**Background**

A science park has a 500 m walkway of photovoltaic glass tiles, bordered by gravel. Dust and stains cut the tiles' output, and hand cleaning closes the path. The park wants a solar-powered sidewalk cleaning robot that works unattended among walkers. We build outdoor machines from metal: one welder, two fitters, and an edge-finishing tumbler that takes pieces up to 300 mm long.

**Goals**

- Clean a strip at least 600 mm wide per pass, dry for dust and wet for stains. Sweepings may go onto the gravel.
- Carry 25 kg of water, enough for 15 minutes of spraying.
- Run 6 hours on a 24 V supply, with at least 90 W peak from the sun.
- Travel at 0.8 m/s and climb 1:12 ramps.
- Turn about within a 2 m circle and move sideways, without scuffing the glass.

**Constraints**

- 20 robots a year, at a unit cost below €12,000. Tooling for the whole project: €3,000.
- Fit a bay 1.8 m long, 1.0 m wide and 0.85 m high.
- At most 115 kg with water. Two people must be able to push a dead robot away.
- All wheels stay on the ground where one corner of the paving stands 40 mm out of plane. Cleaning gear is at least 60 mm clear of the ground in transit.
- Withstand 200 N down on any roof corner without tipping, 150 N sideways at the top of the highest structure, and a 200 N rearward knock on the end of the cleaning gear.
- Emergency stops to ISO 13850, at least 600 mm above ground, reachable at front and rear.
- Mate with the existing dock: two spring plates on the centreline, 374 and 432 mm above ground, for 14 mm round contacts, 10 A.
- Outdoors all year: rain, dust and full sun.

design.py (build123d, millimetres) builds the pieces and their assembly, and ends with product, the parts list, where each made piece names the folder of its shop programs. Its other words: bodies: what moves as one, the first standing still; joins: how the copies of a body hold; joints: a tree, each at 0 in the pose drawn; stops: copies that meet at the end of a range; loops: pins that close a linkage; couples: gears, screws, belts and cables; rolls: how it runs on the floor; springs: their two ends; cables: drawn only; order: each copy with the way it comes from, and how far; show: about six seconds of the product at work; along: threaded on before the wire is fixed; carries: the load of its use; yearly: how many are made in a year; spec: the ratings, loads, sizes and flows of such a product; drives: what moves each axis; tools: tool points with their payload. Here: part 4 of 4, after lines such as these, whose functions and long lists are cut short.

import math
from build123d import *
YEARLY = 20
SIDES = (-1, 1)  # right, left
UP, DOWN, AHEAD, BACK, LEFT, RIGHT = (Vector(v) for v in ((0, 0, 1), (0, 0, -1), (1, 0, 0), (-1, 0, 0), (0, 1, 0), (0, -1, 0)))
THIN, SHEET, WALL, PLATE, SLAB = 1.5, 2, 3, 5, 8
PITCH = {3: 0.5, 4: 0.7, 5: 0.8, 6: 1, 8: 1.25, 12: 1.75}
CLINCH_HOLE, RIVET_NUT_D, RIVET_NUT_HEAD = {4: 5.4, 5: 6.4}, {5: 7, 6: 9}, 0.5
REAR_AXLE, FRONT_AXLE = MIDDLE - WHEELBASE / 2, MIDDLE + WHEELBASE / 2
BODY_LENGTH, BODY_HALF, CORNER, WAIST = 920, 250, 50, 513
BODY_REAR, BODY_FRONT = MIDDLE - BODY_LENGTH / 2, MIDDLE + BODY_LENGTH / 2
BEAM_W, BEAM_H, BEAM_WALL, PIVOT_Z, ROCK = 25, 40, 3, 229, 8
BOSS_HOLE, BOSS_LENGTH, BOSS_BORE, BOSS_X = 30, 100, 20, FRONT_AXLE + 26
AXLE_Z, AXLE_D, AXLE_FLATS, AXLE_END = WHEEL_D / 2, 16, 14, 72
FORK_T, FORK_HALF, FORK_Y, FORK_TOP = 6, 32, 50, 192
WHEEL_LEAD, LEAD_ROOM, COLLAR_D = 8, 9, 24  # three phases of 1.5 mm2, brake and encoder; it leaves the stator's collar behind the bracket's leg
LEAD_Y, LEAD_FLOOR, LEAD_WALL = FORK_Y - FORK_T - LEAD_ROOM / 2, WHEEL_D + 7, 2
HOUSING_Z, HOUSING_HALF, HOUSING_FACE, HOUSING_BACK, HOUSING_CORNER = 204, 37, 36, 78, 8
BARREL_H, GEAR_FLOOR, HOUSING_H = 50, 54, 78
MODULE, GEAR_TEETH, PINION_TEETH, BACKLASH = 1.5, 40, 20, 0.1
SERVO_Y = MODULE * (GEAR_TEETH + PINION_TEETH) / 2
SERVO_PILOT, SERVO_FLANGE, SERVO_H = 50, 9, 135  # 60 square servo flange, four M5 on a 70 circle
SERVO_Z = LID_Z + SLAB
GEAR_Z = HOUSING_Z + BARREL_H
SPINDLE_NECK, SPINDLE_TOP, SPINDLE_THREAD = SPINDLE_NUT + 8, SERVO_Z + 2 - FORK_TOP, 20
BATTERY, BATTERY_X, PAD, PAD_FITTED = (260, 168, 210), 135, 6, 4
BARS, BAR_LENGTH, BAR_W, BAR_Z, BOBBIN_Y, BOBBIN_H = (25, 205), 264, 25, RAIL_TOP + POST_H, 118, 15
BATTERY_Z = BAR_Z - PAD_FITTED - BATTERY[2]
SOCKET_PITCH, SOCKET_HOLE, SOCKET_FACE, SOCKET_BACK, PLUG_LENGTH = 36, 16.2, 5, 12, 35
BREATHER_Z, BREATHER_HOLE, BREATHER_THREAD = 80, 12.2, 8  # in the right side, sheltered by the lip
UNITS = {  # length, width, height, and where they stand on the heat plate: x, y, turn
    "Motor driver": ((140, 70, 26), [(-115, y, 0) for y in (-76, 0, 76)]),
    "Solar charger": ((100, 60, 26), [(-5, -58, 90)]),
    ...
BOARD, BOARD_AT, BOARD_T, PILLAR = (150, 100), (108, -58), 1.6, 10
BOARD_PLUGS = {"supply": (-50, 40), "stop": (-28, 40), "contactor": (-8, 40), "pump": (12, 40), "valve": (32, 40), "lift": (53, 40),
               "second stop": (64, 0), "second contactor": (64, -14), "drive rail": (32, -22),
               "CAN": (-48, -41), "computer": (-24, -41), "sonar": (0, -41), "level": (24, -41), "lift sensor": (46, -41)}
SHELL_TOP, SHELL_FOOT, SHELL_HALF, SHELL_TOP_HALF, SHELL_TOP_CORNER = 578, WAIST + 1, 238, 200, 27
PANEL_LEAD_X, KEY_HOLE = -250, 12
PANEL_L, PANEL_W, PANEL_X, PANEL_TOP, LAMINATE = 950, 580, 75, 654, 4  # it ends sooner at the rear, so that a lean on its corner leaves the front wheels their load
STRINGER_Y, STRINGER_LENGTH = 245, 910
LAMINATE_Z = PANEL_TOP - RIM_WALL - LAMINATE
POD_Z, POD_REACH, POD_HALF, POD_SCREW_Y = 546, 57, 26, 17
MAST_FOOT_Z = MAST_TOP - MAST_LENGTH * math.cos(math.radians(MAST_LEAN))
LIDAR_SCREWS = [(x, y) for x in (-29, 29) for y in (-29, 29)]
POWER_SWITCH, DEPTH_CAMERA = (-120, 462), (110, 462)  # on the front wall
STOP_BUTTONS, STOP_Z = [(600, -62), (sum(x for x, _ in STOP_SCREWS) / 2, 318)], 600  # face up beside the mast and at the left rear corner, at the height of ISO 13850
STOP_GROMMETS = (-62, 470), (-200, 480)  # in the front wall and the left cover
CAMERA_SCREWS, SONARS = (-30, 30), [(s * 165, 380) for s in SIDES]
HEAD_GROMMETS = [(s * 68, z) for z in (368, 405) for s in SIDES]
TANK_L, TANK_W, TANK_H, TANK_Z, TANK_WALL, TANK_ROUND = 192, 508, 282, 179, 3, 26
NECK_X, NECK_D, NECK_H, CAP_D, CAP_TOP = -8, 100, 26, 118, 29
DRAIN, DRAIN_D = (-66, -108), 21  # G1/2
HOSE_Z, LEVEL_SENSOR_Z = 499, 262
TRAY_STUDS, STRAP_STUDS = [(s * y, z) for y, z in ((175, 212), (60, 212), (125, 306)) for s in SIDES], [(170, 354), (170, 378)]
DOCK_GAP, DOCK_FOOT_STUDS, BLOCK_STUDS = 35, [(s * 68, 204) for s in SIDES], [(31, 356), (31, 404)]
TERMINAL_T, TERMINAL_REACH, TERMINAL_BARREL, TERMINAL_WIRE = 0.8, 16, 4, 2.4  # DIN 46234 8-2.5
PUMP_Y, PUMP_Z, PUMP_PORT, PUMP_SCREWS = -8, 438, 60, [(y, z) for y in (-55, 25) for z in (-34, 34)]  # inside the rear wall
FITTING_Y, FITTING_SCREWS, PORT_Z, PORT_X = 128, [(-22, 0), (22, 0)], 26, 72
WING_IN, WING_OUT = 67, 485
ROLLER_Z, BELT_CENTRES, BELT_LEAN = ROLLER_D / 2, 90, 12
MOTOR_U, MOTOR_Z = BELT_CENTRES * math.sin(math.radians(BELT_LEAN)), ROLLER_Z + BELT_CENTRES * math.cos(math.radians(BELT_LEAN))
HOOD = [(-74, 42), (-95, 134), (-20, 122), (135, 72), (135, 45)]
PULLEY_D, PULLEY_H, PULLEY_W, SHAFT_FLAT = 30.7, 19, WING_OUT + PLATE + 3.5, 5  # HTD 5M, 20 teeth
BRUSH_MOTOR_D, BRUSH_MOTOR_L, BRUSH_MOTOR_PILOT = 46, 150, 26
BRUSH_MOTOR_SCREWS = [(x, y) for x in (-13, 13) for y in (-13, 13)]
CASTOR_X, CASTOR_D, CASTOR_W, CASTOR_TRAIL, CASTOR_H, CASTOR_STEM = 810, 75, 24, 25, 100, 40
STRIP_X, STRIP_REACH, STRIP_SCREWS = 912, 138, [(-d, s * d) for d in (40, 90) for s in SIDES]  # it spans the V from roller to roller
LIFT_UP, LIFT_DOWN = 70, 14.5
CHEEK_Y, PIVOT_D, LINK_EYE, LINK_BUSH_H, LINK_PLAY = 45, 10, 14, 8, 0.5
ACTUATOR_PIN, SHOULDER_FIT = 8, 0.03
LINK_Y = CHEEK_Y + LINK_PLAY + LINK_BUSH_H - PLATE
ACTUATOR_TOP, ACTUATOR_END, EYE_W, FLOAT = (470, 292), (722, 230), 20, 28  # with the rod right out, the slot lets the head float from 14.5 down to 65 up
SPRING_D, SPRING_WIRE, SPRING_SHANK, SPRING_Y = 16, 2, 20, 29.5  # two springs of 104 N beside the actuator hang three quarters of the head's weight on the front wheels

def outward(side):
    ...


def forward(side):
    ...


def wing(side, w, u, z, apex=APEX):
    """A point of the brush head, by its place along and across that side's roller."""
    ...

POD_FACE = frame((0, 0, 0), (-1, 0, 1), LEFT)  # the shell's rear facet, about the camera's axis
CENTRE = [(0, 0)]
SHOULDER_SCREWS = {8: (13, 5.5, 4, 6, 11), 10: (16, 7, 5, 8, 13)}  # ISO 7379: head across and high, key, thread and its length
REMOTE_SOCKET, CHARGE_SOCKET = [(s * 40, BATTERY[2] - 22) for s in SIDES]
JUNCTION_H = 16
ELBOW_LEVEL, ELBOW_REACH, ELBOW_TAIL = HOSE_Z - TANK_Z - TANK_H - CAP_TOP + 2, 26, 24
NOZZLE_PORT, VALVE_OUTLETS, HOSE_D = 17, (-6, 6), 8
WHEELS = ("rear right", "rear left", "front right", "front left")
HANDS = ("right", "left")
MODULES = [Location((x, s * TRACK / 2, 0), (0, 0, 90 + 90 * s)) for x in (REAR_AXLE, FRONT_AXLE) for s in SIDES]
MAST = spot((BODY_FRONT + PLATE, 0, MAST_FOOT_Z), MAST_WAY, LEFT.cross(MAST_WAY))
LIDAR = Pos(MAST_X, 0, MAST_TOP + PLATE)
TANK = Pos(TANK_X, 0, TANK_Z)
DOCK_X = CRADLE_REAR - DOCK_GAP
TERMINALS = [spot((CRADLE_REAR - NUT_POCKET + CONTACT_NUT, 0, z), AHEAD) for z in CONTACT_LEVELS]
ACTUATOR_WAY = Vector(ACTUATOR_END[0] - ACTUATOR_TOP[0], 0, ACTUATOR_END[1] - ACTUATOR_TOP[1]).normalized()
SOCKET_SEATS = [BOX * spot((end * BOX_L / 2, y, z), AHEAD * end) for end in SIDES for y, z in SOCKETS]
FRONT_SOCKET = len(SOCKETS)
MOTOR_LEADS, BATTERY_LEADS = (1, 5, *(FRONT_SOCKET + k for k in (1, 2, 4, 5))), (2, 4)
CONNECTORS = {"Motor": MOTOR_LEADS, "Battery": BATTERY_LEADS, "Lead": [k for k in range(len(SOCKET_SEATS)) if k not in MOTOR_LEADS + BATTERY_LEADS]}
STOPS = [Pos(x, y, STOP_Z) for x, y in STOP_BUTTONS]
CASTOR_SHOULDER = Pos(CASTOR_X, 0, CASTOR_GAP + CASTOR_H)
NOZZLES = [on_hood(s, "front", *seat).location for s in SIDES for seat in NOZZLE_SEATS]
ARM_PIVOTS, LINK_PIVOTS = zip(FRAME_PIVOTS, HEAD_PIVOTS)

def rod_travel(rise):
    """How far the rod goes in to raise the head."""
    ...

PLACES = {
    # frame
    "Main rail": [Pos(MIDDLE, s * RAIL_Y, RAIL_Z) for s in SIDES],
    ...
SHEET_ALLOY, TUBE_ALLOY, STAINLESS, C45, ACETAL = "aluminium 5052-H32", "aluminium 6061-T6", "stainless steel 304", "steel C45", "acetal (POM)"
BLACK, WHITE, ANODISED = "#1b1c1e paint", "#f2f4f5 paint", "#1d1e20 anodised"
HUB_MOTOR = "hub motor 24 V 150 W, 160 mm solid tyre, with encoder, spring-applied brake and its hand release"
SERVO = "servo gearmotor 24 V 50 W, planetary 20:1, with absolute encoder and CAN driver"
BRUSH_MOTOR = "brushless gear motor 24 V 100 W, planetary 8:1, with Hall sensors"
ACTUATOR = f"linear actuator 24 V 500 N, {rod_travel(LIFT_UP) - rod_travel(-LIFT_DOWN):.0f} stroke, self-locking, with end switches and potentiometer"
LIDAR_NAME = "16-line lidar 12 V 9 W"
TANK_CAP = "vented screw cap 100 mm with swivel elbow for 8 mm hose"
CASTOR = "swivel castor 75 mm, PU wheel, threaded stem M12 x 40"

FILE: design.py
def standard(name):
    """Screws, nuts and pins are stainless, for the wet. Threads without a nylon insert get medium threadlocker; bearings are sealed on both sides."""
    return {"bought": name, **({"finish": "stainless steel"} if name.startswith(("ISO", "DIN", "TAPPING", "STUD", "CLINCH")) else {})}


def unit(name, finish, grams, material=None, **more):
    return {"bought": name, "finish": finish, "grams": grams, **({"material": material} if material else {}), **more}


def tapped(points, d, start, end, pitch=None, male=False):
    return [{"male": male, "d": d, "pitch": pitch or PITCH[d], "from": [x, y, start], "to": [x, y, end]} for x, y in points]


def rivet_nut(m, length):
    return unit(f"rivet nut M{m}, knurled, thin head", "stainless steel", round(m * length / 25), STAINLESS, threads=tapped(CENTRE, m, RIVET_NUT_HEAD, -length))


def panel_socket(name):
    return unit(f"{name}, keyed, IP67, with M16 x 1.5 body and tails", "black plastic", 5, "PA6", threads=tapped(CENTRE, 16, 0, -SOCKET_BACK, 1.5, True) + tapped(CENTRE, 12, SOCKET_FACE, SOCKET_FACE - 8, 1))


def cable_plug(name, grams):
    return unit(f"{name}, keyed, IP67, with M12 x 1 ring", "black plastic", grams, "PA6", threads=tapped(CENTRE, 12, 0, -7, 1, True))


def shoulder_screw(d, grams):
    m, thread = SHOULDER_SCREWS[d][3:]
    return unit(f"shoulder screw ISO 7379 {d} x {2 * CHEEK_Y}, M{m}, class 12.9, zinc flake", "zinc flake steel", grams, "alloy steel 42CrMo4", threads=tapped(CENTRE, m, -2 * CHEEK_Y, -2 * CHEEK_Y - thread, male=True))


def pulley(flanges, grams):
    return unit(f"timing pulley HTD 5M, 20 teeth, 15 wide, bore 12, {flanges}", "aluminium", grams, "aluminium 6061-T6",
                threads=[{"male": False, "d": 4, "pitch": 0.7, "from": [PULLEY_D / 2, 0, PULLEY_H / 2], "to": [6, 0, PULLEY_H / 2]}])


MADE = {
    "Main rail": (TUBE_ALLOY, BLACK),
    "Upper rail": (TUBE_ALLOY, BLACK),
    "Rear wall": (SHEET_ALLOY, BLACK),
    "Front wall": (SHEET_ALLOY, BLACK),
    "Axle hanger": (SHEET_ALLOY, BLACK),
    "Rocker hanger": (SHEET_ALLOY, BLACK),
    "Hanger tie": (SHEET_ALLOY, BLACK),
    "Axle beam": (TUBE_ALLOY, BLACK),
    "Axle end plate": (SHEET_ALLOY, BLACK),
    "Battery tray": (SHEET_ALLOY, BLACK),
    "Lift cheek": (SHEET_ALLOY, BLACK),
    "Post": (TUBE_ALLOY, BLACK),
    "Rocker beam": (TUBE_ALLOY, BLACK),
    "Rocker boss": (TUBE_ALLOY, BLACK),
    "Boss stay": (SHEET_ALLOY, BLACK),
    "Tongue": (TUBE_ALLOY, BLACK),
    "Rocker bush": (ACETAL, "white plastic"),
    "Rocker pin": (STAINLESS, "stainless steel"),
    "Keeper": (STAINLESS, "stainless steel"),
    "Steering housing": (TUBE_ALLOY, ANODISED),
    "Steering lid": (TUBE_ALLOY, ANODISED),
    "Bearing spacer": (C45, "blackened steel"),
    "Spindle": (C45, "zinc steel"),
    "Steering gear": (C45, "blackened steel"),
    "Steering pinion": (C45, "blackened steel"),
    "Wheel bracket": ("structural steel S355", BLACK),
    "Lead guard": ("PA12", "#2a2a2c plastic"),
    "Battery pad": ("foam", "black foam"),
    "Battery bar": (TUBE_ALLOY, "aluminium"),
    "Electronics box": (SHEET_ALLOY, ANODISED),
    "Heat plate": (SHEET_ALLOY, "aluminium"),
    "Controller board": ("FR4", "green plastic"),
    "Box gasket": ("foam", "black foam"),
    "Box lid": (SHEET_ALLOY, ANODISED),
    "Top shell": (SHEET_ALLOY, WHITE),
    "Camera pod": ("PA12", "#ecebe8 plastic"),
    "Side cover right": (SHEET_ALLOY, WHITE),
    "Side cover left": (SHEET_ALLOY, WHITE),
    "Stop bracket": (SHEET_ALLOY, WHITE),
    "Roof rail": (TUBE_ALLOY, BLACK),
    "Roof bracket right": (SHEET_ALLOY, WHITE),
    "Roof bracket left": (SHEET_ALLOY, WHITE),
    "Bearer": (TUBE_ALLOY, BLACK),
    "Stringer": (TUBE_ALLOY, BLACK),
    "Long rim": ("aluminium 6063-T6", WHITE),
    "Short rim": ("aluminium 6063-T6", WHITE),
    "Mast tube": (TUBE_ALLOY, WHITE),
    "Mast foot": (SHEET_ALLOY, WHITE),
    "Mast top": (SHEET_ALLOY, WHITE),
    "Stop lug": (SHEET_ALLOY, WHITE),
    "Tank tray": (SHEET_ALLOY, WHITE),
    "Tank strap right": (SHEET_ALLOY, WHITE),
    "Tank strap left": (SHEET_ALLOY, WHITE),
    "Dock spacer": (ACETAL, "white plastic"),
    "Dock plate": (SHEET_ALLOY, WHITE),
    "Contact block": (ACETAL, "black plastic"),
    "Contact": ("brass C360", "brass"),
    "Hood right": (SHEET_ALLOY, WHITE),
    "Hood left": (SHEET_ALLOY, WHITE),
    "Nose": (SHEET_ALLOY, WHITE),
    "Head cheek right": (SHEET_ALLOY, BLACK),
    "Head cheek left": (SHEET_ALLOY, BLACK),
    "Castor plate": (SHEET_ALLOY, BLACK),
    "Outer plate": (SHEET_ALLOY, WHITE),
    "Inner plate": (SHEET_ALLOY, WHITE),
    "Skirt": ("rubber EPDM", "#e8e8e4 rubber"),
    "Window": ("acrylic", "#d9741c plastic"),
    "Roller shaft": (STAINLESS, "stainless steel"),
    "Splash disc": (ACETAL, "black plastic"),
    "Bearing housing": (TUBE_ALLOY, ANODISED),
    "Belt guard": ("PA12", "#4c4a47 plastic"),
    "Lift arm": (TUBE_ALLOY, BLACK),
    "Arm boss": (TUBE_ALLOY, BLACK),
    "Lift link": (TUBE_ALLOY, BLACK),
    "Link bush": (ACETAL, "black plastic"),
    "Pivot sleeve": (STAINLESS, "stainless steel"),
    "Eye spacer": (ACETAL, "black plastic"),
    "Hood gusset": (SHEET_ALLOY, WHITE),
}
BOUGHT = {
    "Keeper screw": standard("ISO4762 M5x10"),
    "Buffer": unit("rubber buffer 20 x 35, M6 stud", "black rubber", 20, "rubber NR", threads=tapped(CENTRE, 6, 0, -15, male=True)),
    "Rail rivet nut": rivet_nut(6, 14),
    "Tray screw": standard("ISO4762 M6x16"),
    "Steering bearing outer": standard("BEARING 6005"),
    "Steering bearing inner": standard("BEARING 6005"),
    "Circlip": unit("circlip DIN 472 47 x 1.75", "blackened steel", 6, "spring steel", flexible=True),
    "Lid seal": unit("lip seal 18 x 26 x 4", "black rubber", 2, "rubber NBR"),
    "Lip seal": unit("lip seal 30 x 47 x 7", "black rubber", 11, "rubber NBR"),
    "Gear key": unit("parallel key DIN 6885-3 A 6 x 4 x 14", "steel", 2.4, "steel C45"),
    "Locknut": unit("bearing locknut KM4, M20 x 1", "steel", 19, "steel C45", threads=tapped(CENTRE, SPINDLE_THREAD, 0, 6, 1)),
    "Pinion screw": standard("ISO4026 M4x5"),
    "Steering servo": unit(SERVO, "#202124 paint", 880),
    "Servo output": unit(SERVO, "steel", 90),
    "Lid dowel": standard("ISO2338 4x16"),
    "Lid screw": standard("ISO4762 M5x16"),
    "Servo screw short": standard("ISO4762 M5x16"),
    "Servo screw long": standard("ISO4762 M5x25"),
    "Mount dowel": standard("ISO2338 6x16"),
    "Mount screw": standard("ISO4762 M8x20"),
    "Stop pin": unit("hardened dowel pin ISO 8734 6 x 22", "stainless steel", 5, "stainless steel 420"),
    "Bracket screw": standard("ISO4762 M6x16"),
    "Lead guard screw": standard("TAPPING 3.5x13"),
    "Cable bush": unit("slit cable bush 9 x 14", "black rubber", 1, "rubber EPDM"),
    "Hub stator": unit(HUB_MOTOR, "blackened steel", 1150, threads=tapped(CENTRE, AXLE_D, AXLE_END, FORK_Y - 2, 1.5, True)),
    "Hub rotor": unit(HUB_MOTOR, "#2a2a2c paint", 800),
    "Tyre": unit(HUB_MOTOR, "black rubber", 450, "rubber NR"),
    "Axle nut": standard("ISO10511 M16x1.5"),
    "Battery": unit("LiFePO4 battery pack 25.6 V 50 Ah with protection board, thermistor, 60 A fuse, remote switch of its output and a separate one-way charge port", "#25282c plastic", 10500),
    "Bar screw": standard("ISO4762 M6x20"),
    "Rubber mount": unit("rubber mount 20 x 15, M6 male and female", "black rubber", 16, "rubber NR", threads=tapped(CENTRE, 6, 0, -8, male=True) + tapped(CENTRE, 6, BOBBIN_H, BOBBIN_H - 7)),
    "Box screw": standard("ISO4762 M6x12"),
    "Motor driver": unit("two-channel brushless motor driver 24 V 2 x 15 A, CAN, with brake outputs", ANODISED, 300),
    "Solar charger": unit("MPPT charger 24 V 10 A, with solar and DC inputs that are blocked against back-feed", "#1f5fa8 plastic", 260),
    "Fuse block": unit("electronic fuse block 60 A, twelve ways on two buses, reset over CAN, with return bar and signal terminals", "black plastic", 190),
    "Contactor": unit("DC contactor 80 A, 24 V coil with economiser (2 W) and suppressor", "#b9b9b4 plastic", 130),
    "Converter": unit("DC converter 24 V to 12 V 5 A", "aluminium", 110),
    "Computer": unit("embedded navigation computer 12 V 15 W with radio", "#44484d paint", 380),
    "Unit screw": standard("ISO4762 M4x8"),
    "Pillar": unit("hexagon pillar M3 x 10, male and female", "brass", 2, "brass C360", threads=tapped(CENTRE, 3, 0, -4, male=True) + tapped(CENTRE, 3, PILLAR, PILLAR - 6)),
    "Board screw": standard("ISO4762 M3x6"),
    "Motor socket": panel_socket("motor socket, 3 x 20 A and 8 signal pins"),
    "Battery socket": panel_socket("single-pole socket 60 A"),
    "Lead socket": panel_socket("socket coded to its lead (power 16 A, signal, data or coaxial)"),
    "Socket nut": {"bought": "ISO4035 M16x1.5", "finish": "black plastic", "material": "PA6"},
    "Breather": unit("breather vent M12 x 1.5 with ePTFE membrane and O-ring, IP67, 1 L/min at 70 mbar", "black plastic", 2, "PA6", threads=tapped(CENTRE, 12, 0, -BREATHER_THREAD, 1.5, True)),
    "Breather nut": {"bought": "ISO4035 M12x1.5", "finish": "black plastic", "material": "PA6"},
    "Motor plug": cable_plug("motor plug 13 mm, 3 x 20 A and 8 signal pins", 6),
    "Battery plug": cable_plug("single-pole plug 60 A", 12),
    "Lead plug": cable_plug("plug coded to its lead (power 16 A, signal, data or coaxial)", 6),
    "Box clinch nut": standard("CLINCH M4"),
    "Box lid screw": standard("ISO7380 M4x8"),
    "Gasket spacer": unit("spacer 8 x 4.3 x 2", "stainless steel", 0.6, STAINLESS),
    "Pod screw": standard("TAPPING 3.5x9.5"),
    "Rear camera": unit("bullet camera 16 mm, 12 V 1 W", "black plastic", 20),
    "Cover clinch nut": standard("CLINCH M5"),
    "Cover screw": standard("ISO7380 M5x10"),
    "Cover grommet": unit("slit grommet 12 x 20 x 2", "black rubber", 2, "rubber EPDM"),
    "Stop bracket screw": standard("ISO7380 M5x16"),
    "Roof screw": standard("ISO4762 M6x16"),
    "Rivet nut": rivet_nut(5, 11),
    "Roof bolt": standard("ISO7380 M5x16"),
    "Bearer rivet nut": rivet_nut(5, 11),
    "Bearer screw": standard("ISO7380 M5x16"),
    "Solar laminate": unit("solar laminate 95 W 36 V with junction box", "#1d1b20 gloss paint", 2330),
    "Mast screw": standard("ISO7380 M5x12"),
    "Mast clinch nut": standard("CLINCH M5"),
    "Lidar": unit(LIDAR_NAME, "aluminium", 780, threads=tapped(LIDAR_SCREWS, 4, 0, 9)),
    "Lidar window": unit(LIDAR_NAME, "#4f6b60 plastic", 50),
    "Lidar screw": standard("ISO7380 M4x12"),
    "Antenna": unit("self-adhesive radio antenna, for mounting on metal", "black plastic", 20),
    "Depth camera": unit("depth camera 5 V 3 W", "#3a3c40 paint", 75, threads=tapped([(x, 0) for x in CAMERA_SCREWS], 4, 0, 9)),
    "Camera screw": standard("ISO7380 M4x10"),
    "Ultrasonic sensor": unit("ultrasonic sensor M22, 5 V", "black plastic", 15, "PA6", threads=tapped(CENTRE, 22, 0, -14, 1.5, True)),
    "Stop button": unit("emergency stop button 22 mm, latching, two NC contacts 10 A, sealed to IP67 all round", "#c8201c plastic", 55, threads=tapped(CENTRE, 22, 0, -14, 1.5, True)),
    "Power switch": unit("rotary switch 22 mm, 10 A", "black plastic", 45, threads=tapped(CENTRE, 22, 0, -14, 1.5, True)),
    "Ring nut": unit("ring nut M22 x 1.5", "black plastic", 3, "PA6", threads=tapped(CENTRE, 22, 0, 6, 1.5)),
    "Wall grommet": unit("slit grommet 12 x 20 x 3", "black rubber", 2, "rubber EPDM"),
    "Cradle stud": standard("STUD M6x16"),
    "Cradle nut": standard("ISO7040 M6"),
    "Dock stud": standard("STUD M5x50"),
    "Dock nut": standard("ISO7040 M5"),
    "Contact nut": {"bought": "ISO4035 M8", "finish": "brass"},
    "Ring terminal": unit("crimp ring terminal DIN 46234 8-2.5, tinned", "tin", 1.3, "copper"),
    "Conduit": unit("corrugated conduit NW 23, 170 long", "black plastic", 14, "PA6"),
    "Tank": unit("water tank 25 L with 100 mm neck and G1/2 drain", "#e4e4dc plastic", 1620, "HDPE", threads=tapped([(NECK_X, 0)], NECK_D, TANK_H + NECK_H, TANK_H + 8, 5, True) + tapped([DRAIN], DRAIN_D, 0, 12, 1.814)),
    "Tank cap": unit(TANK_CAP, "#2f58b8 plastic", 75, "PP", threads=tapped(CENTRE, NECK_D, 8, NECK_H, 5)),
    "Cap elbow": unit(TANK_CAP, "black plastic", 8, "PP"),
    "Drain valve": unit("drain tap G1/2", "#e6e1dc plastic", 35, "PP", threads=tapped(CENTRE, DRAIN_D, 11, 0, 1.814, True)),
    "Level sensor": unit("capacitive level sensor M22, 5 V", "black plastic", 25, threads=tapped(CENTRE, 22, 0, -14, 1.5, True)),
    "Pump": unit("diaphragm pump 24 V 40 W, 2 L/min, with a built-in bypass valve set to 3 bar", "#26272a plastic", 560),
    "Strainer": unit("line strainer 80 mesh with shut-off cock, 8 mm push-in", "#d8d8d2 plastic", 60, "PP"),
    "Solenoid valve": unit("solenoid valve 24 V 5 W, normally shut, twin 8 mm outlet", "#2c3e70 plastic", 110),
    "Pump screw": standard("ISO4762 M4x10"),
    "Pump clinch nut": standard("CLINCH M4"),
    "Cheek bolt": standard("ISO4762 M6x20"),
    "Cheek nut": standard("ISO7040 M6"),
    "Window screw": standard("ISO7380 M4x8 with nylon locking patch"),  # fitted dry, at 0.3 N m: acrylic crazes otherwise
    "Window clinch nut": standard("CLINCH M4"),
    "Nozzle": unit("flat fan nozzle 110 degrees 0.3 L/min at 3 bar with bulkhead tee for 8 mm hose", "#303032 plastic", 12, "acetal (POM)", threads=tapped(CENTRE, 10, 0, -10, 1, True)),
    "Nozzle nut": standard("ISO4035 M10x1"),
    "Blanking plug": unit("blanking plug for 8 mm push-in fittings", "#303032 plastic", 1, "PA6"),
    "Roller brush": unit("roller brush 100 x 379, 0.2 mm nylon 610 on a PP core", "#2e2f31 plastic", 480, "nylon bristle"),
    "Drive pin": standard("ISO2338 4x30"),
    "Wave washer": unit("crest-to-crest wave spring 18 x 13, 6 free, 20 N at 3, 1.5 solid", "stainless steel", 1, "stainless spring steel 301"),
    "Roller bearing outer": standard("BEARING 6201"),
    "Roller bearing inner": standard("BEARING 6201"),
    "Housing screw": standard("ISO7380 M5x16"),
    "Brush motor": unit(BRUSH_MOTOR, "#6b686b paint", 800, threads=tapped(BRUSH_MOTOR_SCREWS, 4, 0, -9)),
    "Brush motor shaft": unit(BRUSH_MOTOR, "steel", 60),
    "Brush motor screw": standard("ISO7380 M4x12"),
    "Roller pulley": pulley("without flanges", 31),
    "Pulley": pulley("with flanges", 33),
    "Pulley screw": standard("ISO4026 M4x8"),
    "Belt": unit("timing belt HTD 280-5M-15", "black rubber", 16, "rubber CR"),
    "Guard screw": standard("ISO4762 M4x25"),
    "Skirt washer": unit("wide washer ISO 7093 M4", "stainless steel", 0.8, STAINLESS),
    "Skirt screw": standard("ISO7380 M4x10"),
    "Castor stem": unit(CASTOR, "zinc steel", 70, threads=tapped(CENTRE, 12, CASTOR_STEM, 0, male=True)),
    "Castor fork": unit(CASTOR, "zinc steel", 130),
    "Gauge wheel": unit(CASTOR, "#55575a plastic", 85),
    "Setting nut": standard("ISO4035 M12"),
    "Castor nut": standard("ISO4032 M12"),
    "Strip brush": unit("strip brush in a 90 degree holder, nylon", "black plastic", 110, "nylon bristle", threads=tapped(STRIP_SCREWS, 5, 0, -10)),
    "Nose screw": standard("ISO7380 M5x10"),
    "Arm pin": shoulder_screw(PIVOT_D, 68),
    "Arm nut": standard("ISO7040 M8"),
    "Pivot screw": standard("ISO7380 M6x25"),
    "Pivot nut": standard("ISO7040 M6"),
    "Lift actuator": unit(ACTUATOR, "#2b2c2f paint", 720),
    "Actuator rod": unit(ACTUATOR, "stainless steel", 130),
    "Actuator pin": shoulder_screw(ACTUATOR_PIN, 42),
    "Actuator nut": standard("ISO7040 M6"),
    "Lift spring": unit("extension spring with hooks, 2 x 16 x 174 free, 0.88 N/mm, 18 N initial tension", "stainless steel", 70, "stainless spring steel 301"),
}


def every(*names):
    return [f"{name}-{k + 1}" for name in names for k in range(len(PLACES[name]))]


def share(k, count, *names):
    """The k-th of so many equal shares of each piece's copies."""
    return [copy for name in names for size in [len(PLACES[name]) // count] for copy in every(name)[k * size:(k + 1) * size]]


def place_of(copy):
    name, _, number = copy.rpartition("-")
    return PLACES[name][int(number) - 1]


def xyz(v):
    return [round(c, 4) + 0.0 for c in Vector(v)]


def axis_of(copy):
    return Plane(place_of(copy)).z_dir


# ---------------------------------------------------------------- Bodies and joints

STEERING_FIXED = ("Steering housing", "Steering lid", "Steering bearing outer", "Circlip", "Lip seal", "Steering servo", "Lid dowel", "Lid screw", "Servo screw short", "Servo screw long",
                  "Mount dowel", "Mount screw", "Axle end plate", "Lid seal")
STEERING_TURNS = ("Spindle", "Steering bearing inner", "Bearing spacer", "Gear key", "Steering gear", "Locknut", "Wheel bracket", "Stop pin", "Bracket screw", "Lead guard", "Lead guard screw",
                  "Cable bush", "Hub stator", "Axle nut")
HEAD_FIXED = ("Hood right", "Hood left", "Hood gusset", "Nose", "Head cheek right", "Head cheek left", "Castor plate", "Outer plate", "Inner plate", "Cheek bolt", "Cheek nut", "Window", "Window screw",
              "Window clinch nut", "Nozzle", "Nozzle nut", "Blanking plug", "Roller bearing outer", "Bearing housing", "Housing screw", "Brush motor", "Brush motor screw", "Belt", "Belt guard",
              "Guard screw", "Skirt", "Skirt washer", "Skirt screw", "Castor stem", "Setting nut", "Castor nut", "Strip brush", "Nose screw")
PIVOT_PARTS = ("Arm pin", "Arm nut", "Pivot sleeve", "Pivot screw", "Pivot nut", "Actuator pin", "Actuator nut", "Eye spacer")
ROCKER_WELDMENT = ("Rocker beam", "Rocker boss", "Boss stay", "Tongue", "Lift cheek")

bodies = {
    "frame": every("Main rail"),
    "rocker": every(*ROCKER_WELDMENT, "Rocker bush") + share(1, 2, *STEERING_FIXED) + share(0, 2, *PIVOT_PARTS),
    "head": every(*HEAD_FIXED) + share(1, 2, *PIVOT_PARTS),
    "lift arm": every("Lift arm", "Arm boss") + share(0, 2, "Link bush"),
    **{f"{hand} link": share(k, 2, "Lift link") + share(1, 2, "Link bush")[k::2] for k, hand in enumerate(HANDS)},
    "actuator": every("Lift actuator", "Lift spring"),
    "actuator rod": every("Actuator rod"),
    "castor": every("Castor fork"),
    "gauge wheel": every("Gauge wheel"),
}


def hinge(name, on, moves, at, axis, **more):
    return {"name": name, "type": "hinge", "on": on, "moves": moves, "at": xyz(at), "axis": xyz(axis), **more}


def pivot(point, y=0):
    return point[0], y, point[1]


LINK_MIDDLES = {hand: s * (LINK_Y + PLATE / 2) for s, hand in zip(SIDES, HANDS)}
joints = [
    hinge("rocker", "frame", "rocker", (BOSS_X, 0, PIVOT_Z), AHEAD, range=[-ROCK, ROCK], holds_by="load"),
    hinge("actuator swing", "rocker", "actuator", pivot(ACTUATOR_TOP), RIGHT),
    {"name": "lift", "type": "slide", "on": "actuator", "moves": "actuator rod", "at": xyz(Vector(pivot(ACTUATOR_TOP)) + ACTUATOR_WAY * 140), "axis": xyz(-ACTUATOR_WAY),
     "range": [0, rod_travel(LIFT_UP)]},  # on level ground the head lies on the paving at 0, and the rest of the stroke runs the slot along its pin
    hinge("lift arm", "rocker", "lift arm", pivot(ARM_PIVOTS[0]), RIGHT),
    *[hinge(f"{hand} link", "rocker", f"{hand} link", pivot(LINK_PIVOTS[0], y), RIGHT) for hand, y in LINK_MIDDLES.items()],
    hinge("head", "lift arm", "head", pivot(ARM_PIVOTS[1]), RIGHT),
    hinge("castor swivel", "head", "castor", CASTOR_SHOULDER.position + DOWN * 7, UP),
    hinge("gauge", "castor", "gauge wheel", place_of("Gauge wheel-1").position, LEFT),
]
loops = [*[{"between": [f"{hand} link", "head"], "at": xyz(pivot(LINK_PIVOTS[1], y)), "axis": xyz(RIGHT)} for hand, y in LINK_MIDDLES.items()],
         {"between": ["actuator rod", "head"], "at": xyz(pivot(ACTUATOR_END)), "axis": xyz(RIGHT)}]  # a pin in the end of the rod's slot, in which the lowered head floats
springs = [{"copy": copy, "from": ["rocker", xyz(pivot(ACTUATOR_TOP, s * SPRING_Y))], "to": ["head", xyz(pivot(ACTUATOR_END, s * SPRING_Y))]} for s, copy in zip(SIDES, every("Lift spring"))]
drives = [{"joint": "lift", "by": ["Lift actuator-1", "Actuator rod-1"], "rated": 500, "peak": 500, "speed": 10, "brake": True}]
couples = []

for k, wheel in enumerate(WHEELS):
    carrier, n = "frame" if k < 2 else "rocker", k + 1
    bodies[f"{wheel} bracket"] = share(k, 4, *STEERING_TURNS)
    bodies[f"{wheel} pinion"] = share(k, 4, "Steering pinion", "Pinion screw", "Servo output")
    bodies[f"{wheel} wheel"] = share(k, 4, "Hub rotor", "Tyre")
    joints += [hinge(f"{wheel} steering", carrier, f"{wheel} bracket", MODULES[k].position + UP * (HOUSING_Z + BARREL_H / 2), UP, range=[-90, 90]),
               hinge(f"{wheel} servo", carrier, f"{wheel} pinion", place_of(f"Servo output-{n}").position, UP),
               hinge(f"{wheel} drive", f"{wheel} bracket", f"{wheel} wheel", place_of(f"Tyre-{n}").position, LEFT)]
    couples.append({"follows": f"{wheel} servo", "drive": f"{wheel} steering", "ratio": -GEAR_TEETH / PINION_TEETH, "between": [f"Steering pinion-{n}", f"Steering gear-{n}"]})
    # steering: 0.16 N m x 20 x 2 at 85 %
    drives += [{"joint": f"{wheel} steering", "by": [f"Steering servo-{n}", f"Servo output-{n}"], "rated": 5.4, "peak": 14, "speed": 90},
               {"joint": f"{wheel} drive", "by": [f"Hub stator-{n}", f"Hub rotor-{n}"], "rated": 5, "peak": 12, "speed": 720, "brake": True}]

for k, (side, hand) in enumerate(zip(SIDES, HANDS)):
    n = k + 1
    bodies[f"{hand} roller"] = share(k, 2, "Roller shaft", "Roller brush", "Drive pin", "Wave washer", "Splash disc", "Roller bearing inner", "Roller pulley") + share(k, 4, "Pulley screw")
    bodies[f"{hand} motor shaft"] = share(k, 2, "Brush motor shaft", "Pulley") + share(k + 2, 4, "Pulley screw")
    axis = forward(side).cross(UP)  # turning forward, the bristles on the floor throw dirt ahead and outward
    joints += [hinge(f"{hand} brush", "head", f"{hand} roller", wing(side, (WING_IN + WING_OUT) / 2, 0, ROLLER_Z), axis),
               hinge(f"{hand} brush motor", "head", f"{hand} motor shaft", wing(side, WING_OUT, MOTOR_U, MOTOR_Z), axis)]
    couples.append({"follows": f"{hand} brush motor", "drive": f"{hand} brush", "between": [f"Pulley-{n}", f"Roller pulley-{n}"], "belt": f"Belt-{n}"})
    # brush: 0.3 N m x 8 at 80 %
    drives.append({"joint": f"{hand} brush", "by": [f"Brush motor-{n}", f"Brush motor shaft-{n}"], "rated": 1.8, "peak": 4, "speed": 2400})


# ---------------------------------------------------------------- Joins


def join(how, ones, others):
    """Joins each of the first copies to its share of the second ones."""
    return [[one, others[k * len(others) // len(ones)], how] for k, one in enumerate(ones)]


def join_all(how, ones, others):
    return [[one, other, how] for one in ones for other in others]


HOODS, CRADLE = every("Hood right", "Hood left"), ["Tank tray-1", "Tank strap right-1", "Tank strap left-1"]
joins = [
    # TIG fillet welds
    *join_all("weld", every("Main rail"), every("Rear wall", "Front wall", "Axle hanger", "Rocker hanger")),
    *join_all("weld", every("Hanger tie"), every("Rocker hanger")),
    *join_all("weld", every("Upper rail"), every("Rear wall", "Front wall")),
    *join("weld", every("Post"), every("Main rail", "Upper rail")),
    *join("weld", every("Axle hanger"), every("Axle beam")),
    *join("weld", every("Axle end plate"), every("Axle beam", "Rocker beam")),
    *join_all("weld", every("Lift cheek"), every("Rocker beam", "Tongue", "Boss stay")),
    *join_all("weld", every("Rocker boss"), every("Rocker beam", "Boss stay")),
    *join("weld", every("Boss stay"), every("Tongue")),
    *join("weld", every("Arm boss"), every("Lift arm")),
    *join("weld", every("Head cheek right", "Head cheek left"), every("Castor plate")),
    *join_all("weld", every("Bearer"), every("Stringer")),
    *join("weld", every("Mast foot", "Mast top", "Stop lug"), every("Mast tube")),
    *join("weld", every("Outer plate"), HOODS),
    *join("weld", every("Inner plate"), HOODS),
    *join("weld", every("Inner plate"), every("Nose")),
    *join("weld", every("Inner plate") + HOODS, every("Hood gusset")),
    # bearings, bushes, dowels, self-clinching and push-in parts
    *join("press", every("Rocker bush"), every("Rocker boss")),
    *join("press", every("Steering bearing outer"), every("Steering housing")),
    *join("press", every("Steering bearing inner"), every("Spindle")),
    *join("press", every("Lip seal", "Lid seal"), every("Steering housing", "Steering lid")),
    *join("press", every("Cable bush"), every("Spindle")),
    *join("press", every("Lid dowel"), every("Steering housing")),
    *join("press", every("Mount dowel"), every("Steering housing")),
    *join("press", every("Stop pin"), every("Wheel bracket")),
    *join("press", every("Roller bearing outer"), every("Bearing housing")),
    *join("press", every("Roller bearing inner")[1::2], every("Roller shaft")),
    *join("press", every("Drive pin"), every("Roller shaft")),
    *join("press", every("Link bush"), [*(copy for copy in every("Arm boss") for _ in SIDES), *2 * every("Lift link")]),
    *join("press", every("Cover clinch nut"), every("Rear wall", "Front wall")),
    *join("press", every("Mast clinch nut"), every("Front wall")),
    *join("press", every("Pump clinch nut"), every("Rear wall")),
    *join("press", every("Box clinch nut"), every("Electronics box")),
    *join("press", every("Window clinch nut"), HOODS),
    *join("press", every("Cradle stud"), 2 * CRADLE[:1] + CRADLE),
    *join("press", every("Dock stud"), CRADLE),
    # rivet nuts are upset behind the tube's wall, and the plugs are held by the fittings' grab rings
    *join("press", every("Rivet nut"), 4 * every("Roof rail")),
    *join("press", every("Rail rivet nut"), every("Main rail")),
    *join("press", every("Bearer rivet nut"), every("Bearer")),
    *join("press", every("Blanking plug"), every("Nozzle")[1::2]),
    # clips, grommets and the conduit
    *join("snap", every("Conduit"), every("Contact block")),
    *join("snap", every("Circlip"), every("Steering housing")),
    *join("snap", every("Wall grommet"), 6 * every("Front wall") + every("Rear wall")),
    *join("snap", every("Cover grommet"), every("Side cover left")),
    # silicone round the laminate, adhesive backs on foam and sensors
    *join("glue", every("Bearer", "Stringer", "Long rim", "Short rim"), every("Solar laminate")),
    *join("glue", every("Battery pad"), 2 * every("Battery tray") + every("Battery bar")),
    *join("glue", every("Box gasket", "Antenna", "Rear camera"), every("Electronics box", "Mast tube", "Camera pod")),
    ["Tank-1", "Tank tray-1", "rests"],
]


# ---------------------------------------------------------------- Order of assembly


def put(copies, way=None, travel=60):
    copies = [copies] if isinstance(copies, str) else copies
    return [{"put": copies, **({"from": xyz(way), "travel": travel} if way else {})}]


def axially(copies, travel=40, sense=1):
    """Each copy comes in along its own axis; those with one axis share a step."""
    ways = {}
    for copy in copies:
        ways.setdefault(tuple(xyz(axis_of(copy) * sense)), []).append(copy)
    return [step for way, some in ways.items() for step in put(some, way, travel)]


def in_turn(names, travel=40, sense=1, k=0, count=1):
    return [step for name in names for step in axially(share(k, count, name), travel, sense)]


def group(name, steps, way=None, travel=60):
    return [{"group": name, "steps": steps}, *put("@" + name, way, travel)]


def steering_unit(k):
    mine, inboard = lambda *names: share(k, 4, *names), Plane(MODULES[k]).y_dir
    lower, upper = zip(mine("Steering bearing outer"), mine("Steering bearing inner"))
    servo = put(mine("Steering servo", "Servo output")) + put(mine("Steering pinion"), DOWN) + axially(mine("Pinion screw"), 15)
    return group(f"{WHEELS[k]} unit", [
        *put(mine("Steering housing")), *put(list(upper), DOWN), *put(mine("Bearing spacer"), DOWN), *put(list(lower), DOWN), *put(mine("Circlip"), DOWN), *put(mine("Lip seal"), DOWN),
        *put(mine("Spindle"), DOWN, 100), {"put": mine("Gear key"), "path": [xyz(Plane(MODULES[k]).x_dir * 5), xyz(UP * 40)]},
        *in_turn(("Steering gear", "Locknut", "Lid dowel", "Mount dowel", "Steering lid", "Lid screw"), 40, 1, k, 4), *put(mine("Lid seal"), UP),
        *group(f"{WHEELS[k]} servo", servo, UP), *in_turn(("Servo screw short", "Servo screw long"), 160, 1, k, 4),
        *group(f"{WHEELS[k]} bracket", put(mine("Wheel bracket")) + put(mine("Stop pin"), UP), DOWN), *axially(mine("Bracket screw"), 140),
        *put(mine("Hub stator", "Hub rotor", "Tyre", "Lead guard"), -inboard, 120),  # the lead goes up the spindle first, and lies in its guard as the wheel goes in
        *axially(mine("Axle nut")), *axially(mine("Lead guard screw"), 20), *axially(mine("Cable bush"), 15),
    ], -inboard, 200) + axially(mine("Mount screw"), 30)


def brush_wing(k):
    mine, out = lambda *names: share(k, 2, *names), outward(SIDES[k])
    roller = put(mine("Roller shaft")) + axially(mine("Drive pin")) + put(mine("Roller brush"), -out, 420) + put(mine("Wave washer"), -out) + axially(mine("Splash disc"), 60)
    for end in (2 * k, 2 * k + 1):
        housing = put(share(end, 4, "Bearing housing")) + axially(share(end, 4, "Roller bearing outer", "Roller bearing inner"), 20)
        roller += group(f"bearing housing {end + 1}", housing, out * SIDES[end % 2])
    return [*group(f"{HANDS[k]} roller", roller, DOWN, 120), *axially(mine("Housing screw"), 20),
            *put(mine("Brush motor", "Brush motor shaft"), -out), *axially(mine("Brush motor screw")), *put(mine("Roller pulley", "Pulley"), out), *axially([f"Pulley screw-{k + 1}", f"Pulley screw-{k + 3}"], 15),
            {"put": mine("Belt"), "in_place": "wound"},  # an endless belt, hung on the motor's pulley and slid onto the roller's while that is up in its slots
            *in_turn(("Belt guard", "Guard screw"), 40, 1, k, 2), *put(mine("Skirt"), out), *in_turn(("Skirt washer", "Skirt screw"), 20, 1, k, 2)]


def lift_link(k):
    return group(f"{HANDS[k]} link", put(f"Lift link-{k + 1}") + put(share(1, 2, "Link bush")[k::2], RIGHT * SIDES[k], 15), LEFT * SIDES[k])


BETWEEN_CHEEKS = (AHEAD + UP / 4).normalized()


def lift_spring(k):
    """Each spacer is pushed sideways into its hook."""
    hooked = [{"put": [copy], "path": [xyz(ACTUATOR_WAY * -end * 10), xyz(LEFT * 40)]} for end, copy in zip(SIDES, every("Eye spacer")[k::2])]
    return group(f"{HANDS[k]} spring", put(f"Lift spring-{k + 1}") + hooked, BETWEEN_CHEEKS, 400)


order = [
    # frame
    *put("Axle beam-1"), *axially(share(0, 2, "Axle end plate"), 40, -1), *axially(every("Axle hanger")), *put("Main rail-1", RIGHT),
    *put(every("Rocker hanger"), LEFT, 200), *put("Hanger tie-1", LEFT, 200), *put("Main rail-2", LEFT), *put(share(0, 2, "Post"), UP),
    *put("Rear wall-1", BACK, 200), *put("Front wall-1", AHEAD, 200), *put(every("Upper rail"), UP, 100), *put(share(1, 2, "Post"), UP),
    *in_turn(("Rail rivet nut", "Cover clinch nut", "Mast clinch nut", "Pump clinch nut", "Wall grommet"), 20),
    # what hangs on the end walls
    *in_turn(("Pump", "Strainer", "Solenoid valve", "Pump screw", "Depth camera", "Camera screw", "Ultrasonic sensor", "Power switch", "Level sensor"), 100),
    *put(every("Ring nut")[:3], BACK, 180), *put("Ring nut-4", AHEAD, 100),
    *group("tray", put("Tank tray-1") + axially(every("Cradle stud")[:len(TRAY_STUDS)] + share(0, 3, "Dock stud"), 60, -1), BACK),
    *[step for k, strap in enumerate(CRADLE[1:]) for step in group(f"{HANDS[k]} strap", put(strap) + axially(share(k + 3, 5, "Cradle stud") + share(k + 1, 3, "Dock stud"), 60, -1), BACK)],
    *axially(every("Cradle nut"), 30),
    # running gear
    *put(every("Buffer"), DOWN),
    *steering_unit(0), *steering_unit(1),
    *group("rocker", [
        *put("Rocker beam-1"), *put("Rocker boss-1", AHEAD, 100), *put("Boss stay-1", AHEAD), *put("Tongue-1", DOWN), *put(every("Lift cheek"), AHEAD, 200),
        *axially(share(1, 2, "Axle end plate"), 40, -1), *axially(every("Rocker bush"), 30, -1), *steering_unit(2), *steering_unit(3),
    ], DOWN, 260),

    *put("Rocker pin-1", AHEAD, 140), *put("Keeper-1", UP, 30), *axially(every("Keeper screw"), 20),
    # battery and electronics
    *[step for k in (0, 1) for step in group(f"battery bar {k + 1}", put(f"Battery bar-{k + 1}") + put(f"Battery pad-{k + 3}", DOWN), UP, 180)], *in_turn(("Bar screw", "Rubber mount")),
    *group("battery", put("Battery tray-1") + put(share(0, 2, "Battery pad"), UP, 130) + put("Battery-1", UP, 130), DOWN, 135), *axially(every("Tray screw")),
    *group("box", put("Electronics box-1") + in_turn(("Box clinch nut", "Box gasket", "Gasket spacer", *(f"{kind} socket" for kind in CONNECTORS), "Socket nut", "Breather", "Breather nut"), 20), UP, 160),
    *group("heat plate", put("Heat plate-1") + in_turn((*UNITS, "Unit screw", "Pillar", "Controller board", "Board screw")), UP, 160),
    *in_turn(("Box screw", "Box lid", "Box lid screw"), 150),
    *[{"put": some, "path": [xyz(AHEAD * end * 30), xyz(UP * 160)]} for kind in CONNECTORS for end in SIDES for some in [[c for c in every(f"{kind} plug") if axis_of(c).X * end > 0]] if some],
    # lift and brush head
    *group("lift arm", put("Lift arm-1") + axially(every("Arm boss"), 80) + axially(share(0, 2, "Link bush"), 15, -1), DOWN, 100), *put("Arm pin-1", RIGHT, 110), *put("Arm nut-1", LEFT, 20),
    *group("head", [
        *put("Nose-1"), *[step for k, s in enumerate(SIDES) for step in put(f"Inner plate-{k + 1}", outward(s))], *put("Hood gusset-1", BACK),
        *[step for k, s in enumerate(SIDES) for copy in (HOODS[k], f"Outer plate-{k + 1}") for step in put(copy, outward(s))],
        *in_turn(("Window clinch nut", "Window", "Window screw"), 20),
        *group("tower", put("Castor plate-1") + put("Head cheek right-1", RIGHT) + put("Head cheek left-1", LEFT), UP, 80), *in_turn(("Cheek bolt", "Cheek nut"), 25),
        *in_turn(("Nozzle", "Nozzle nut", "Blanking plug"), 20), *brush_wing(0), *brush_wing(1),
        *group("castor", put(every("Castor stem", "Castor fork", "Gauge wheel")) + put("Setting nut-1", UP), DOWN, 150), *put("Castor nut-1", UP),
        *put("Strip brush-1", DOWN), *axially(every("Nose screw")),
    ], AHEAD, 500),
    *put("Arm pin-2", RIGHT, 110), *put("Arm nut-2", LEFT, 20), *lift_link(0), *lift_link(1), *axially(every("Pivot sleeve"), 22, -1), *in_turn(("Pivot screw", "Pivot nut"), 22),
    *lift_spring(0), *lift_spring(1), *put(every("Lift actuator", "Actuator rod"), BETWEEN_CHEEKS, 400), *axially(every("Actuator pin"), 105), *axially(every("Actuator nut"), 20),
    # tank and charging contacts
    *put("Tank-1", UP, 340), *axially(every("Drain valve"), 30, -1), *put(every("Tank cap", "Cap elbow"), UP),
    *group("contacts", [
        *put("Contact block-1"), *axially(every("Contact")), *axially(share(0, 2, "Contact nut")), *axially(every("Ring terminal")), *axially(share(1, 2, "Contact nut")), *axially(every("Conduit")),
    ], BACK),
    *put(every("Dock spacer"), BACK), *put("Dock plate-1", BACK, 100), *axially(every("Dock nut")),
    # mast, shell, roof and covers
    *group("mast", [
        *put("Mast tube-1"), *put("Mast foot-1", BACK), *put("Mast top-1", UP), *put("Stop lug-1", RIGHT), *put("Antenna-1", BACK), *put(every("Lidar", "Lidar window"), UP), *axially(every("Lidar screw"), 15),
        *put("Stop button-1", UP), *put("Ring nut-5", DOWN),
    ], AHEAD),
    *axially(every("Mast screw"), 30),
    *group("shell", [  # the camera's plug goes square through the shell before the pod is screwed on
        *put("Top shell-1"), *group("pod", put("Camera pod-1") + axially(every("Rear camera"), 30), POD_FACE.z_dir), *axially(every("Pod screw"), 30),
    ], UP, 200),
    *in_turn(("Roof rail", "Roof screw", "Rivet nut"), 60),
    *group("panel", [
        *put("Stringer-1"), *put(every("Bearer"), LEFT), *put("Stringer-2", LEFT), *axially(every("Bearer rivet nut")), *put("Solar laminate-1", UP),
        *[step for copy in every("Long rim", "Short rim") for step in put(copy, -Plane(place_of(copy)).y_dir)],
        *put(every("Roof bracket right", "Roof bracket left"), DOWN), *axially(every("Bearer screw")),
    ], UP, 150),
    *axially(every("Roof bolt")), *put("Side cover right-1", RIGHT), *put("Side cover left-1", LEFT), *axially(every("Cover screw", "Cover grommet")),
    *group("rear stop", put("Stop bracket-1") + put("Stop button-2", UP) + put("Ring nut-6", DOWN), LEFT), *axially(every("Stop bracket screw"), 20),
]


# ---------------------------------------------------------------- Electrics and water
#
# Rail            Source                                                  Volts  Current
# battery         the pack's output, 60 A fuse inside; its only source    25.6   first bus of the fuse block; 7.5 A on average: 6 h from 50 Ah
# charge          roof or dock contacts, charger, the pack's charge port  29     3.3 A or 10 A, also when switched off; it feeds nothing else, and the contacts are dead off the dock
# drive           second bus, through two contactors in series            25.6   held to 48 A by the controller; trips at 30 A a driver, 7.5 A a servo
# safe            board, 10 A, through a contact of each stop button      25.6   6 A: first contactor's coil, precharge, lift, pump and valve
# second safe     board, through the other contact of each button         25.6   0.1 A: second contactor's coil
# 12 V            converter, trips at 5 A                                 12     2.5 A: computer, lidar, cameras
# 5 V and 3.3 V   regulators on the controller board                      5      0.3 A: controller, sonars, level sensor
#
# Load                                  Driver or input                    Cable
# hub motors, encoders and brakes x 4   motor drivers 1 and 3, 15 A peak   wheel lead, in its guard and up the spindle
# steering servos and encoders x 4      own drivers; drive rail and CAN    servo lead, 5 A peak, from the fuse block
# brush motors and Hall sensors x 2     motor driver 2, 10 A peak          brush lead, in a loop beside the links
# lift actuator and potentiometer       bridge on the board, 3 A           lift lead
# pump, 1.7 A; valve, 0.2 A             switches on the board              pump lead; valve lead
# stop buttons x 2                      both stop loops on the board       a four-core lead each; either loop, open, drops a contactor, and the brakes close
# contactors x 2                        switches on the board              coil leads; a sense lead to the link between them and to the drive rail
# power switch                          remote input of the pack           switch lead; open, the pack's output and with it every rail but the charge is off
# sonars; level sensor                  inputs on the board                sonar lead; level lead
# lidar, cameras, radio antenna         computer                           their own leads
#
# At each start the board fills the drive rail through 10 ohms, 2.6 A at the most, and closes the contactors only if the link between them has stayed dead, which shows that neither is welded.
# Every lead that goes to the box ends in a keyed plug, which passes all the holes on its way; the grommets are slit.


def lead(d, *stations, finish="black rubber"):
    """A cable or hose through corners, bent to a little over three diameters. A body's name holds for the corners after it."""
    body, corners = "frame", []
    for station in stations:
        if isinstance(station, str):
            body = station
        else:
            corners.append((body, Vector(station)))
    ways = [(b - a).normalized() for (_, a), (_, b) in zip(corners, corners[1:])]
    through = [(*corners[0], ways[0])]
    for (body, p), u, v in zip(corners[1:], ways, ways[1:]):
        reach = 3.2 * d * math.tan(math.radians(u.get_angle(v) / 2))
        through += [(body, p - u * reach, u), (body, p + v * reach, v)] if reach > 0.5 else [(body, p, u)]
    return {"d": d, "finish": finish, "through": [[body, xyz(p), xyz(way)] for body, p, way in [*through, (*corners[-1], ways[-1])]]}


def point(place, x=0, y=0, z=0):
    return (place * Pos(x, y, z)).position


def socket(copy, along=0):
    return point(place_of(copy), along, 0, UNITS[copy.rpartition("-")[0]][0][2])


def plug(name):
    return point(PLACES["Controller board"][0], *BOARD_PLUGS[name], BOARD_T)


def plugged(d, number, end, out, *stations, finish="black rubber"):
    """A lead that comes straight into its plug from so far out, and its socket's tails, across the box and down to their end."""
    seat, tail = SOCKET_SEATS[number], SOCKET_FACE + PLUG_LENGTH
    return [lead(d, *stations, "frame", point(seat, z=tail + out), point(seat, z=tail), finish=finish),
            lead(min(d, 6), point(seat, z=-SOCKET_BACK), point(seat, z=-SOCKET_BACK - 16), (end.X, end.Y, seat.position.Z), end, finish=finish)]


def jumper(d, a, b, level=498, finish="black rubber"):
    return lead(d, a, (a.X, a.Y, level), (b.X, b.Y, level), b, finish=finish)


def through_wall(grommet, shift=0):
    """From ahead of the front wall to behind it."""
    y, z = grommet
    return ["frame", (BODY_FRONT + 36, y + shift, z), (BODY_FRONT - 50, y + shift, z)]


RED, BLUE = "red rubber", "blue rubber"
cables = []
for k, wheel in enumerate(WHEELS):
    module, side, front = MODULES[k], SIDES[k % 2], k >= 2
    carrier, away, first = "rocker" if front else "frame", SIDES[front], FRONT_SOCKET * front
    tail = point(SOCKET_SEATS[first], z=SOCKET_FACE + PLUG_LENGTH).X
    cables += plugged(WHEEL_LEAD, first + (1, 5)[k % 2], socket(f"Motor driver-{(1, 3)[k % 2]}", (0, 32)[front]), 95,
                      f"{wheel} bracket", point(module, 0, LEAD_Y, AXLE_Z + COLLAR_D / 2), point(module, 0, LEAD_Y, LEAD_FLOOR + 3.5), point(module, 0, -3, LEAD_FLOOR + 13),
                      point(module, 0, -3, HOUSING_Z + 10), point(module, 0, 0, GEAR_Z), carrier, point(module, 0, 0, 440), (tail + away * 95, side * 190, 455))
    cables += plugged(5, first + (0, 6)[k % 2], socket("Fuse block-1", 18 + 6 * k), 60,
                      carrier, point(module, 0, SERVO_Y, SERVO_Z + SERVO_H), point(module, 0, SERVO_Y, 450), (tail + away * 60, side * 165, 450))

for k, side in enumerate(SIDES):
    motor, nozzles = WING_OUT - BRUSH_MOTOR_L, NOZZLES[2 * k:2 * k + 2]
    cables += plugged(7, FRONT_SOCKET + (2, 4)[k], socket("Motor driver-2", 30 + 10 * side), 70,
                      "head", wing(side, motor, MOTOR_U, MOTOR_Z), wing(side, 130, MOTOR_U, MOTOR_Z), (715, side * 88, 215), "frame", (700, side * 80, 368), *through_wall(HEAD_GROMMETS[k]), (420, side * 36, 400))
    outlet = point(PLACES["Solenoid valve"][0], VALVE_OUTLETS[k], -PORT_Z, PORT_X)
    cables.append(lead(HOSE_D, outlet, outlet + AHEAD * 35, (-235, side * 62, 352), (-130, side * 62, 352), (-60, side * 116, 352), (225, side * 116, 352), (285, side * 92, 352), (400, side * 92, 352),
                       *reversed(through_wall(HEAD_GROMMETS[k + 2])[1:]), (700, side * 68, 405), "head", (740, side * 92, 232), point(nozzles[0], -52, 0, NOZZLE_PORT), point(nozzles[0], -17, 0, NOZZLE_PORT)))
    cables.append(lead(HOSE_D, "head", point(nozzles[0], 17, 0, NOZZLE_PORT), point(nozzles[0], 60, 0, NOZZLE_PORT), point(nozzles[1], -60, 0, NOZZLE_PORT), point(nozzles[1], -17, 0, NOZZLE_PORT)))
    pole = Vector(BATTERY_X - BATTERY[0] / 2 - 16, side * 15, BATTERY_Z + BATTERY[2] - 35)
    cables += plugged(6, BATTERY_LEADS[k], socket("Fuse block-1", -32 + 4 * side), 30, pole, (REAR_AXLE, pole.Y, pole.Z), finish=(RED, "black rubber")[k])

port = lambda name, y, up: point(PLACES[name][0], y, up * PORT_Z, PORT_X)
hose_loop = lambda a, b, reach: lead(HOSE_D, a, a + AHEAD * reach, b + AHEAD * reach, b)
strainer_in, dock_x = port("Strainer", 0, 1), DOCK_X + DOCK_GAP / 2
remote, charge = (point(PLACES["Battery"][0], BATTERY[0] / 2 + 10, *at) for at in (REMOTE_SOCKET, CHARGE_SOCKET))
antenna, elbow, actuator = PLACES["Antenna"][0], PLACES["Cap elbow"][0], PLACES["Lift actuator"][0]
lower_barrel, upper_barrel = (point(p, 0, -TERMINAL_REACH, TERMINAL_WIRE) for p in TERMINALS)
(wall_y, wall_z), (cover_x, cover_z) = STOP_GROMMETS
cables += [
    # water: tank, strainer, pump, valve
    lead(10, point(elbow, z=-ELBOW_TAIL), point(TANK, NECK_X, 0, TANK_WALL + 6), finish="clear"),
    lead(HOSE_D, point(elbow, ELBOW_REACH, 0, ELBOW_LEVEL), (BODY_REAR - 30, 0, HOSE_Z), (-262, 0, HOSE_Z), strainer_in + AHEAD * 43, strainer_in),
    hose_loop(port("Strainer", 0, -1), port("Pump", PUMP_PORT, -1), 32),
    hose_loop(port("Pump", PUMP_PORT, 1), port("Solenoid valve", 0, 1), 30),
    # rear sockets
    *plugged(6, 3, socket("Solar charger-1", -25), 45, (PANEL_LEAD_X, 0, LAMINATE_Z - JUNCTION_H), (PANEL_LEAD_X, 0, SHELL_TOP + 25), (-195, 0, SHELL_TOP + 25)),
    *plugged(5, 7, plug("pump"), 75, point(PLACES["Pump"][0], -20, 0, 56), (-235, PUMP_Y - 20, PUMP_Z)),
    *plugged(4, 8, plug("level"), 62, point(PLACES["Level sensor"][0], z=-48), (-285, 0, LEVEL_SENSOR_Z), (-285, -30, 370), (-212, -54, 400)),
    *plugged(4, 9, socket("Computer-1", 30), 90, point(PLACES["Rear camera"][0], z=-24), (-300, 0, POD_Z)),
    *plugged(6, 10, socket("Solar charger-1", 28), 68, lower_barrel, (dock_x, 0, 330), (dock_x, 0, TANK_Z - 10), (-300, 0, TANK_Z - 10), (-218, 18, 400)),
    lead(3, upper_barrel, upper_barrel + DOWN * 8, (upper_barrel.X, 13, 392), (upper_barrel.X, 13, 368), lower_barrel + (0, 4, -2), finish=RED),
    *plugged(4, 11, plug("valve"), 80, point(PLACES["Solenoid valve"][0], z=68), (-258, FITTING_Y, PUMP_Z), (-258, 90, 490)),
    *plugged(6, 12, plug("stop"), 50, point(STOPS[1], z=-48), (*STOP_BUTTONS[1], cover_z), (cover_x, BODY_HALF + 25, cover_z), (cover_x, 140, cover_z)),
    # front sockets
    *plugged(6, FRONT_SOCKET + 3, socket("Solar charger-1", 10), 45, charge, (375, charge.Y, charge.Z), finish=RED),
    *plugged(6, FRONT_SOCKET + 7, plug("stop"), 110, point(STOPS[0], z=-48), (*STOP_BUTTONS[0], wall_z), (BODY_FRONT - 50, wall_y, wall_z)),
    lead(4, (BODY_FRONT - 48, *POWER_SWITCH), (450, *POWER_SWITCH), (400, -70, 420), remote + AHEAD * 60, remote),
    *plugged(4, FRONT_SOCKET + 8, plug("sonar"), 110, (BODY_FRONT - 24, *SONARS[0]), (470, *SONARS[0]), (470, -85, 440)),
    lead(4, (BODY_FRONT - 24, *SONARS[1]), (500, *SONARS[1]), (500, 150, 350), (500, -150, 350), (500, SONARS[0][0], SONARS[0][1] - 3), (BODY_FRONT - 24, SONARS[0][0], SONARS[0][1] - 3)),
    *plugged(6, FRONT_SOCKET + 9, socket("Computer-1", -30), 70, point(LIDAR, 0, -2, -4), point(MAST, 0, -2, 0), (480, -2, MAST_FOOT_Z)),
    *plugged(3, FRONT_SOCKET + 10, socket("Computer-1", -15), 70, point(antenna), point(antenna, z=-14) + LEFT * 4, point(MAST, 0, 4, 0), (480, 4, MAST_FOOT_Z)),
    *plugged(5, FRONT_SOCKET + 11, plug("lift"), 110, "actuator", point(actuator, -18, 0, 29), point(actuator, -60, 0, 29), "frame", (465, 50, 430)),
    *plugged(5, FRONT_SOCKET + 12, socket("Computer-1", 15), 110, (BODY_FRONT - 10, *DEPTH_CAMERA), (480, *DEPTH_CAMERA)),
    # inside the box
    jumper(6, socket("Fuse block-1", -7), socket("Contactor-1", -10), finish=RED),
    jumper(6, socket("Contactor-1", 10), socket("Contactor-2", -10), finish=RED),
    jumper(6, socket("Contactor-2", 10), socket("Fuse block-1", -1), 506, RED),
    *[jumper(6, socket("Fuse block-1", 4 + 4 * k), socket(copy, -15), 504, RED) for k, copy in enumerate(every("Motor driver"))],
    jumper(4, socket("Fuse block-1", -17), socket("Converter-1", -12), finish=RED),
    jumper(4, socket("Converter-1", 12), socket("Computer-1"), finish=RED),
    jumper(5, socket("Fuse block-1", -12), plug("supply"), finish=RED),
    *[jumper(3, plug(name), socket(copy)) for name, copy in zip(("contactor", "second contactor"), every("Contactor"))],
    jumper(3, plug("drive rail"), socket("Contactor-2", 4), 490),
    jumper(3, plug("second stop"), plug("stop") + UP * 12, 480),
    jumper(3, plug("computer"), socket("Computer-1", -22), finish=BLUE),
    jumper(3, plug("CAN"), socket("Motor driver-1", 48), 480, BLUE),
    jumper(3, plug("lift sensor"), plug("lift") + UP * 12, 480, BLUE),
    jumper(3, socket("Motor driver-3", -48), socket("Fuse block-1", 39), 484, BLUE),
    *[jumper(3, socket(a, -30), socket(b, -36), 480, BLUE) for a, b in zip(every("Motor driver"), every("Motor driver")[1:])],
]

product = {
    "name": "Solar sidewalk cleaning robot",
    "yearly": YEARLY,
    "pieces": {**{name: {"folder": name.lower().replace(" ", "_"), "material": material, "finish": finish} for name, (material, finish) in MADE.items()}, **BOUGHT},
    "bodies": bodies,
    "joins": joins,
    "joints": joints,
    "loops": loops,
    "couples": couples,
    "springs": springs,
    "drives": drives,
    "stops": [{"joint": "rocker", "at": s * ROCK, "between": ["Rocker beam-1", f"Buffer-{k + 1}"]} for k, s in enumerate(SIDES)],
    "rolls": {"along": [1, 0, 0], "wheels": [[f"{wheel} drive", f"Tyre-{k + 1}"] for k, wheel in enumerate(WHEELS)]},
    "cables": cables,
    "order": order,
    "tools": [{"on": "Tank-1", "at": xyz(point(TANK, z=TANK_H / 2)), "payload_kg": 25}],
    "carries": [{"on": ["Tank tray-1"], "newtons": 250}],
    "show": [
        {"move": {"roll": 400, "right brush": 1440, "left brush": 1440}, "seconds": 2, "steady": True},
        {"move": {"lift": rod_travel(LIFT_UP)}, "seconds": 1},
        {"move": {f"{wheel} steering": 90 for wheel in WHEELS}, "seconds": 1},
        {"move": {f"{wheel} steering": 0 for wheel in WHEELS}, "seconds": 1},
        {"move": {"lift": 0}, "seconds": 0.8},
        {"move": {"roll": 700, "right brush": 2520, "left brush": 2520}, "seconds": 1.5, "steady": True},
    ],
    "spec": {
        "grams": 67000,
        "volts": 24,
        "run_hours": 6,
        "loads": [  # a lean on the roof's corner, a hand on the mast, a knock on the end of a hood
            {"on": "Solar laminate-1", "newtons": 200, "way": xyz(DOWN), "at": [PANEL_X - STRINGER_LENGTH / 2, -STRINGER_Y, LAMINATE_Z + LAMINATE]},
            {"on": "Mast top-1", "newtons": 150, "way": xyz(LEFT), "at": xyz(LIDAR.position)},
            {"on": "Outer plate-1", "newtons": 200, "way": xyz(BACK), "at": xyz(wing(-1, WING_OUT, HOOD[3][0], ROLLER_Z))},
        ],
        "flows": [  # the two ends of the water's way; between them lie hoses and the bought strainer, pump and valve
            {"of": "water", "in": xyz(point(elbow, z=2 - ELBOW_TAIL)), "out": xyz(point(elbow, ELBOW_REACH - 2, 0, ELBOW_LEVEL)), "bore": 4},
            {"of": "water", "bar": 3, "in": xyz(point(NOZZLES[1], -15, 0, NOZZLE_PORT)), "out": xyz(point(NOZZLES[1], z=-13)), "bore": 0.6},
        ],
    },
}
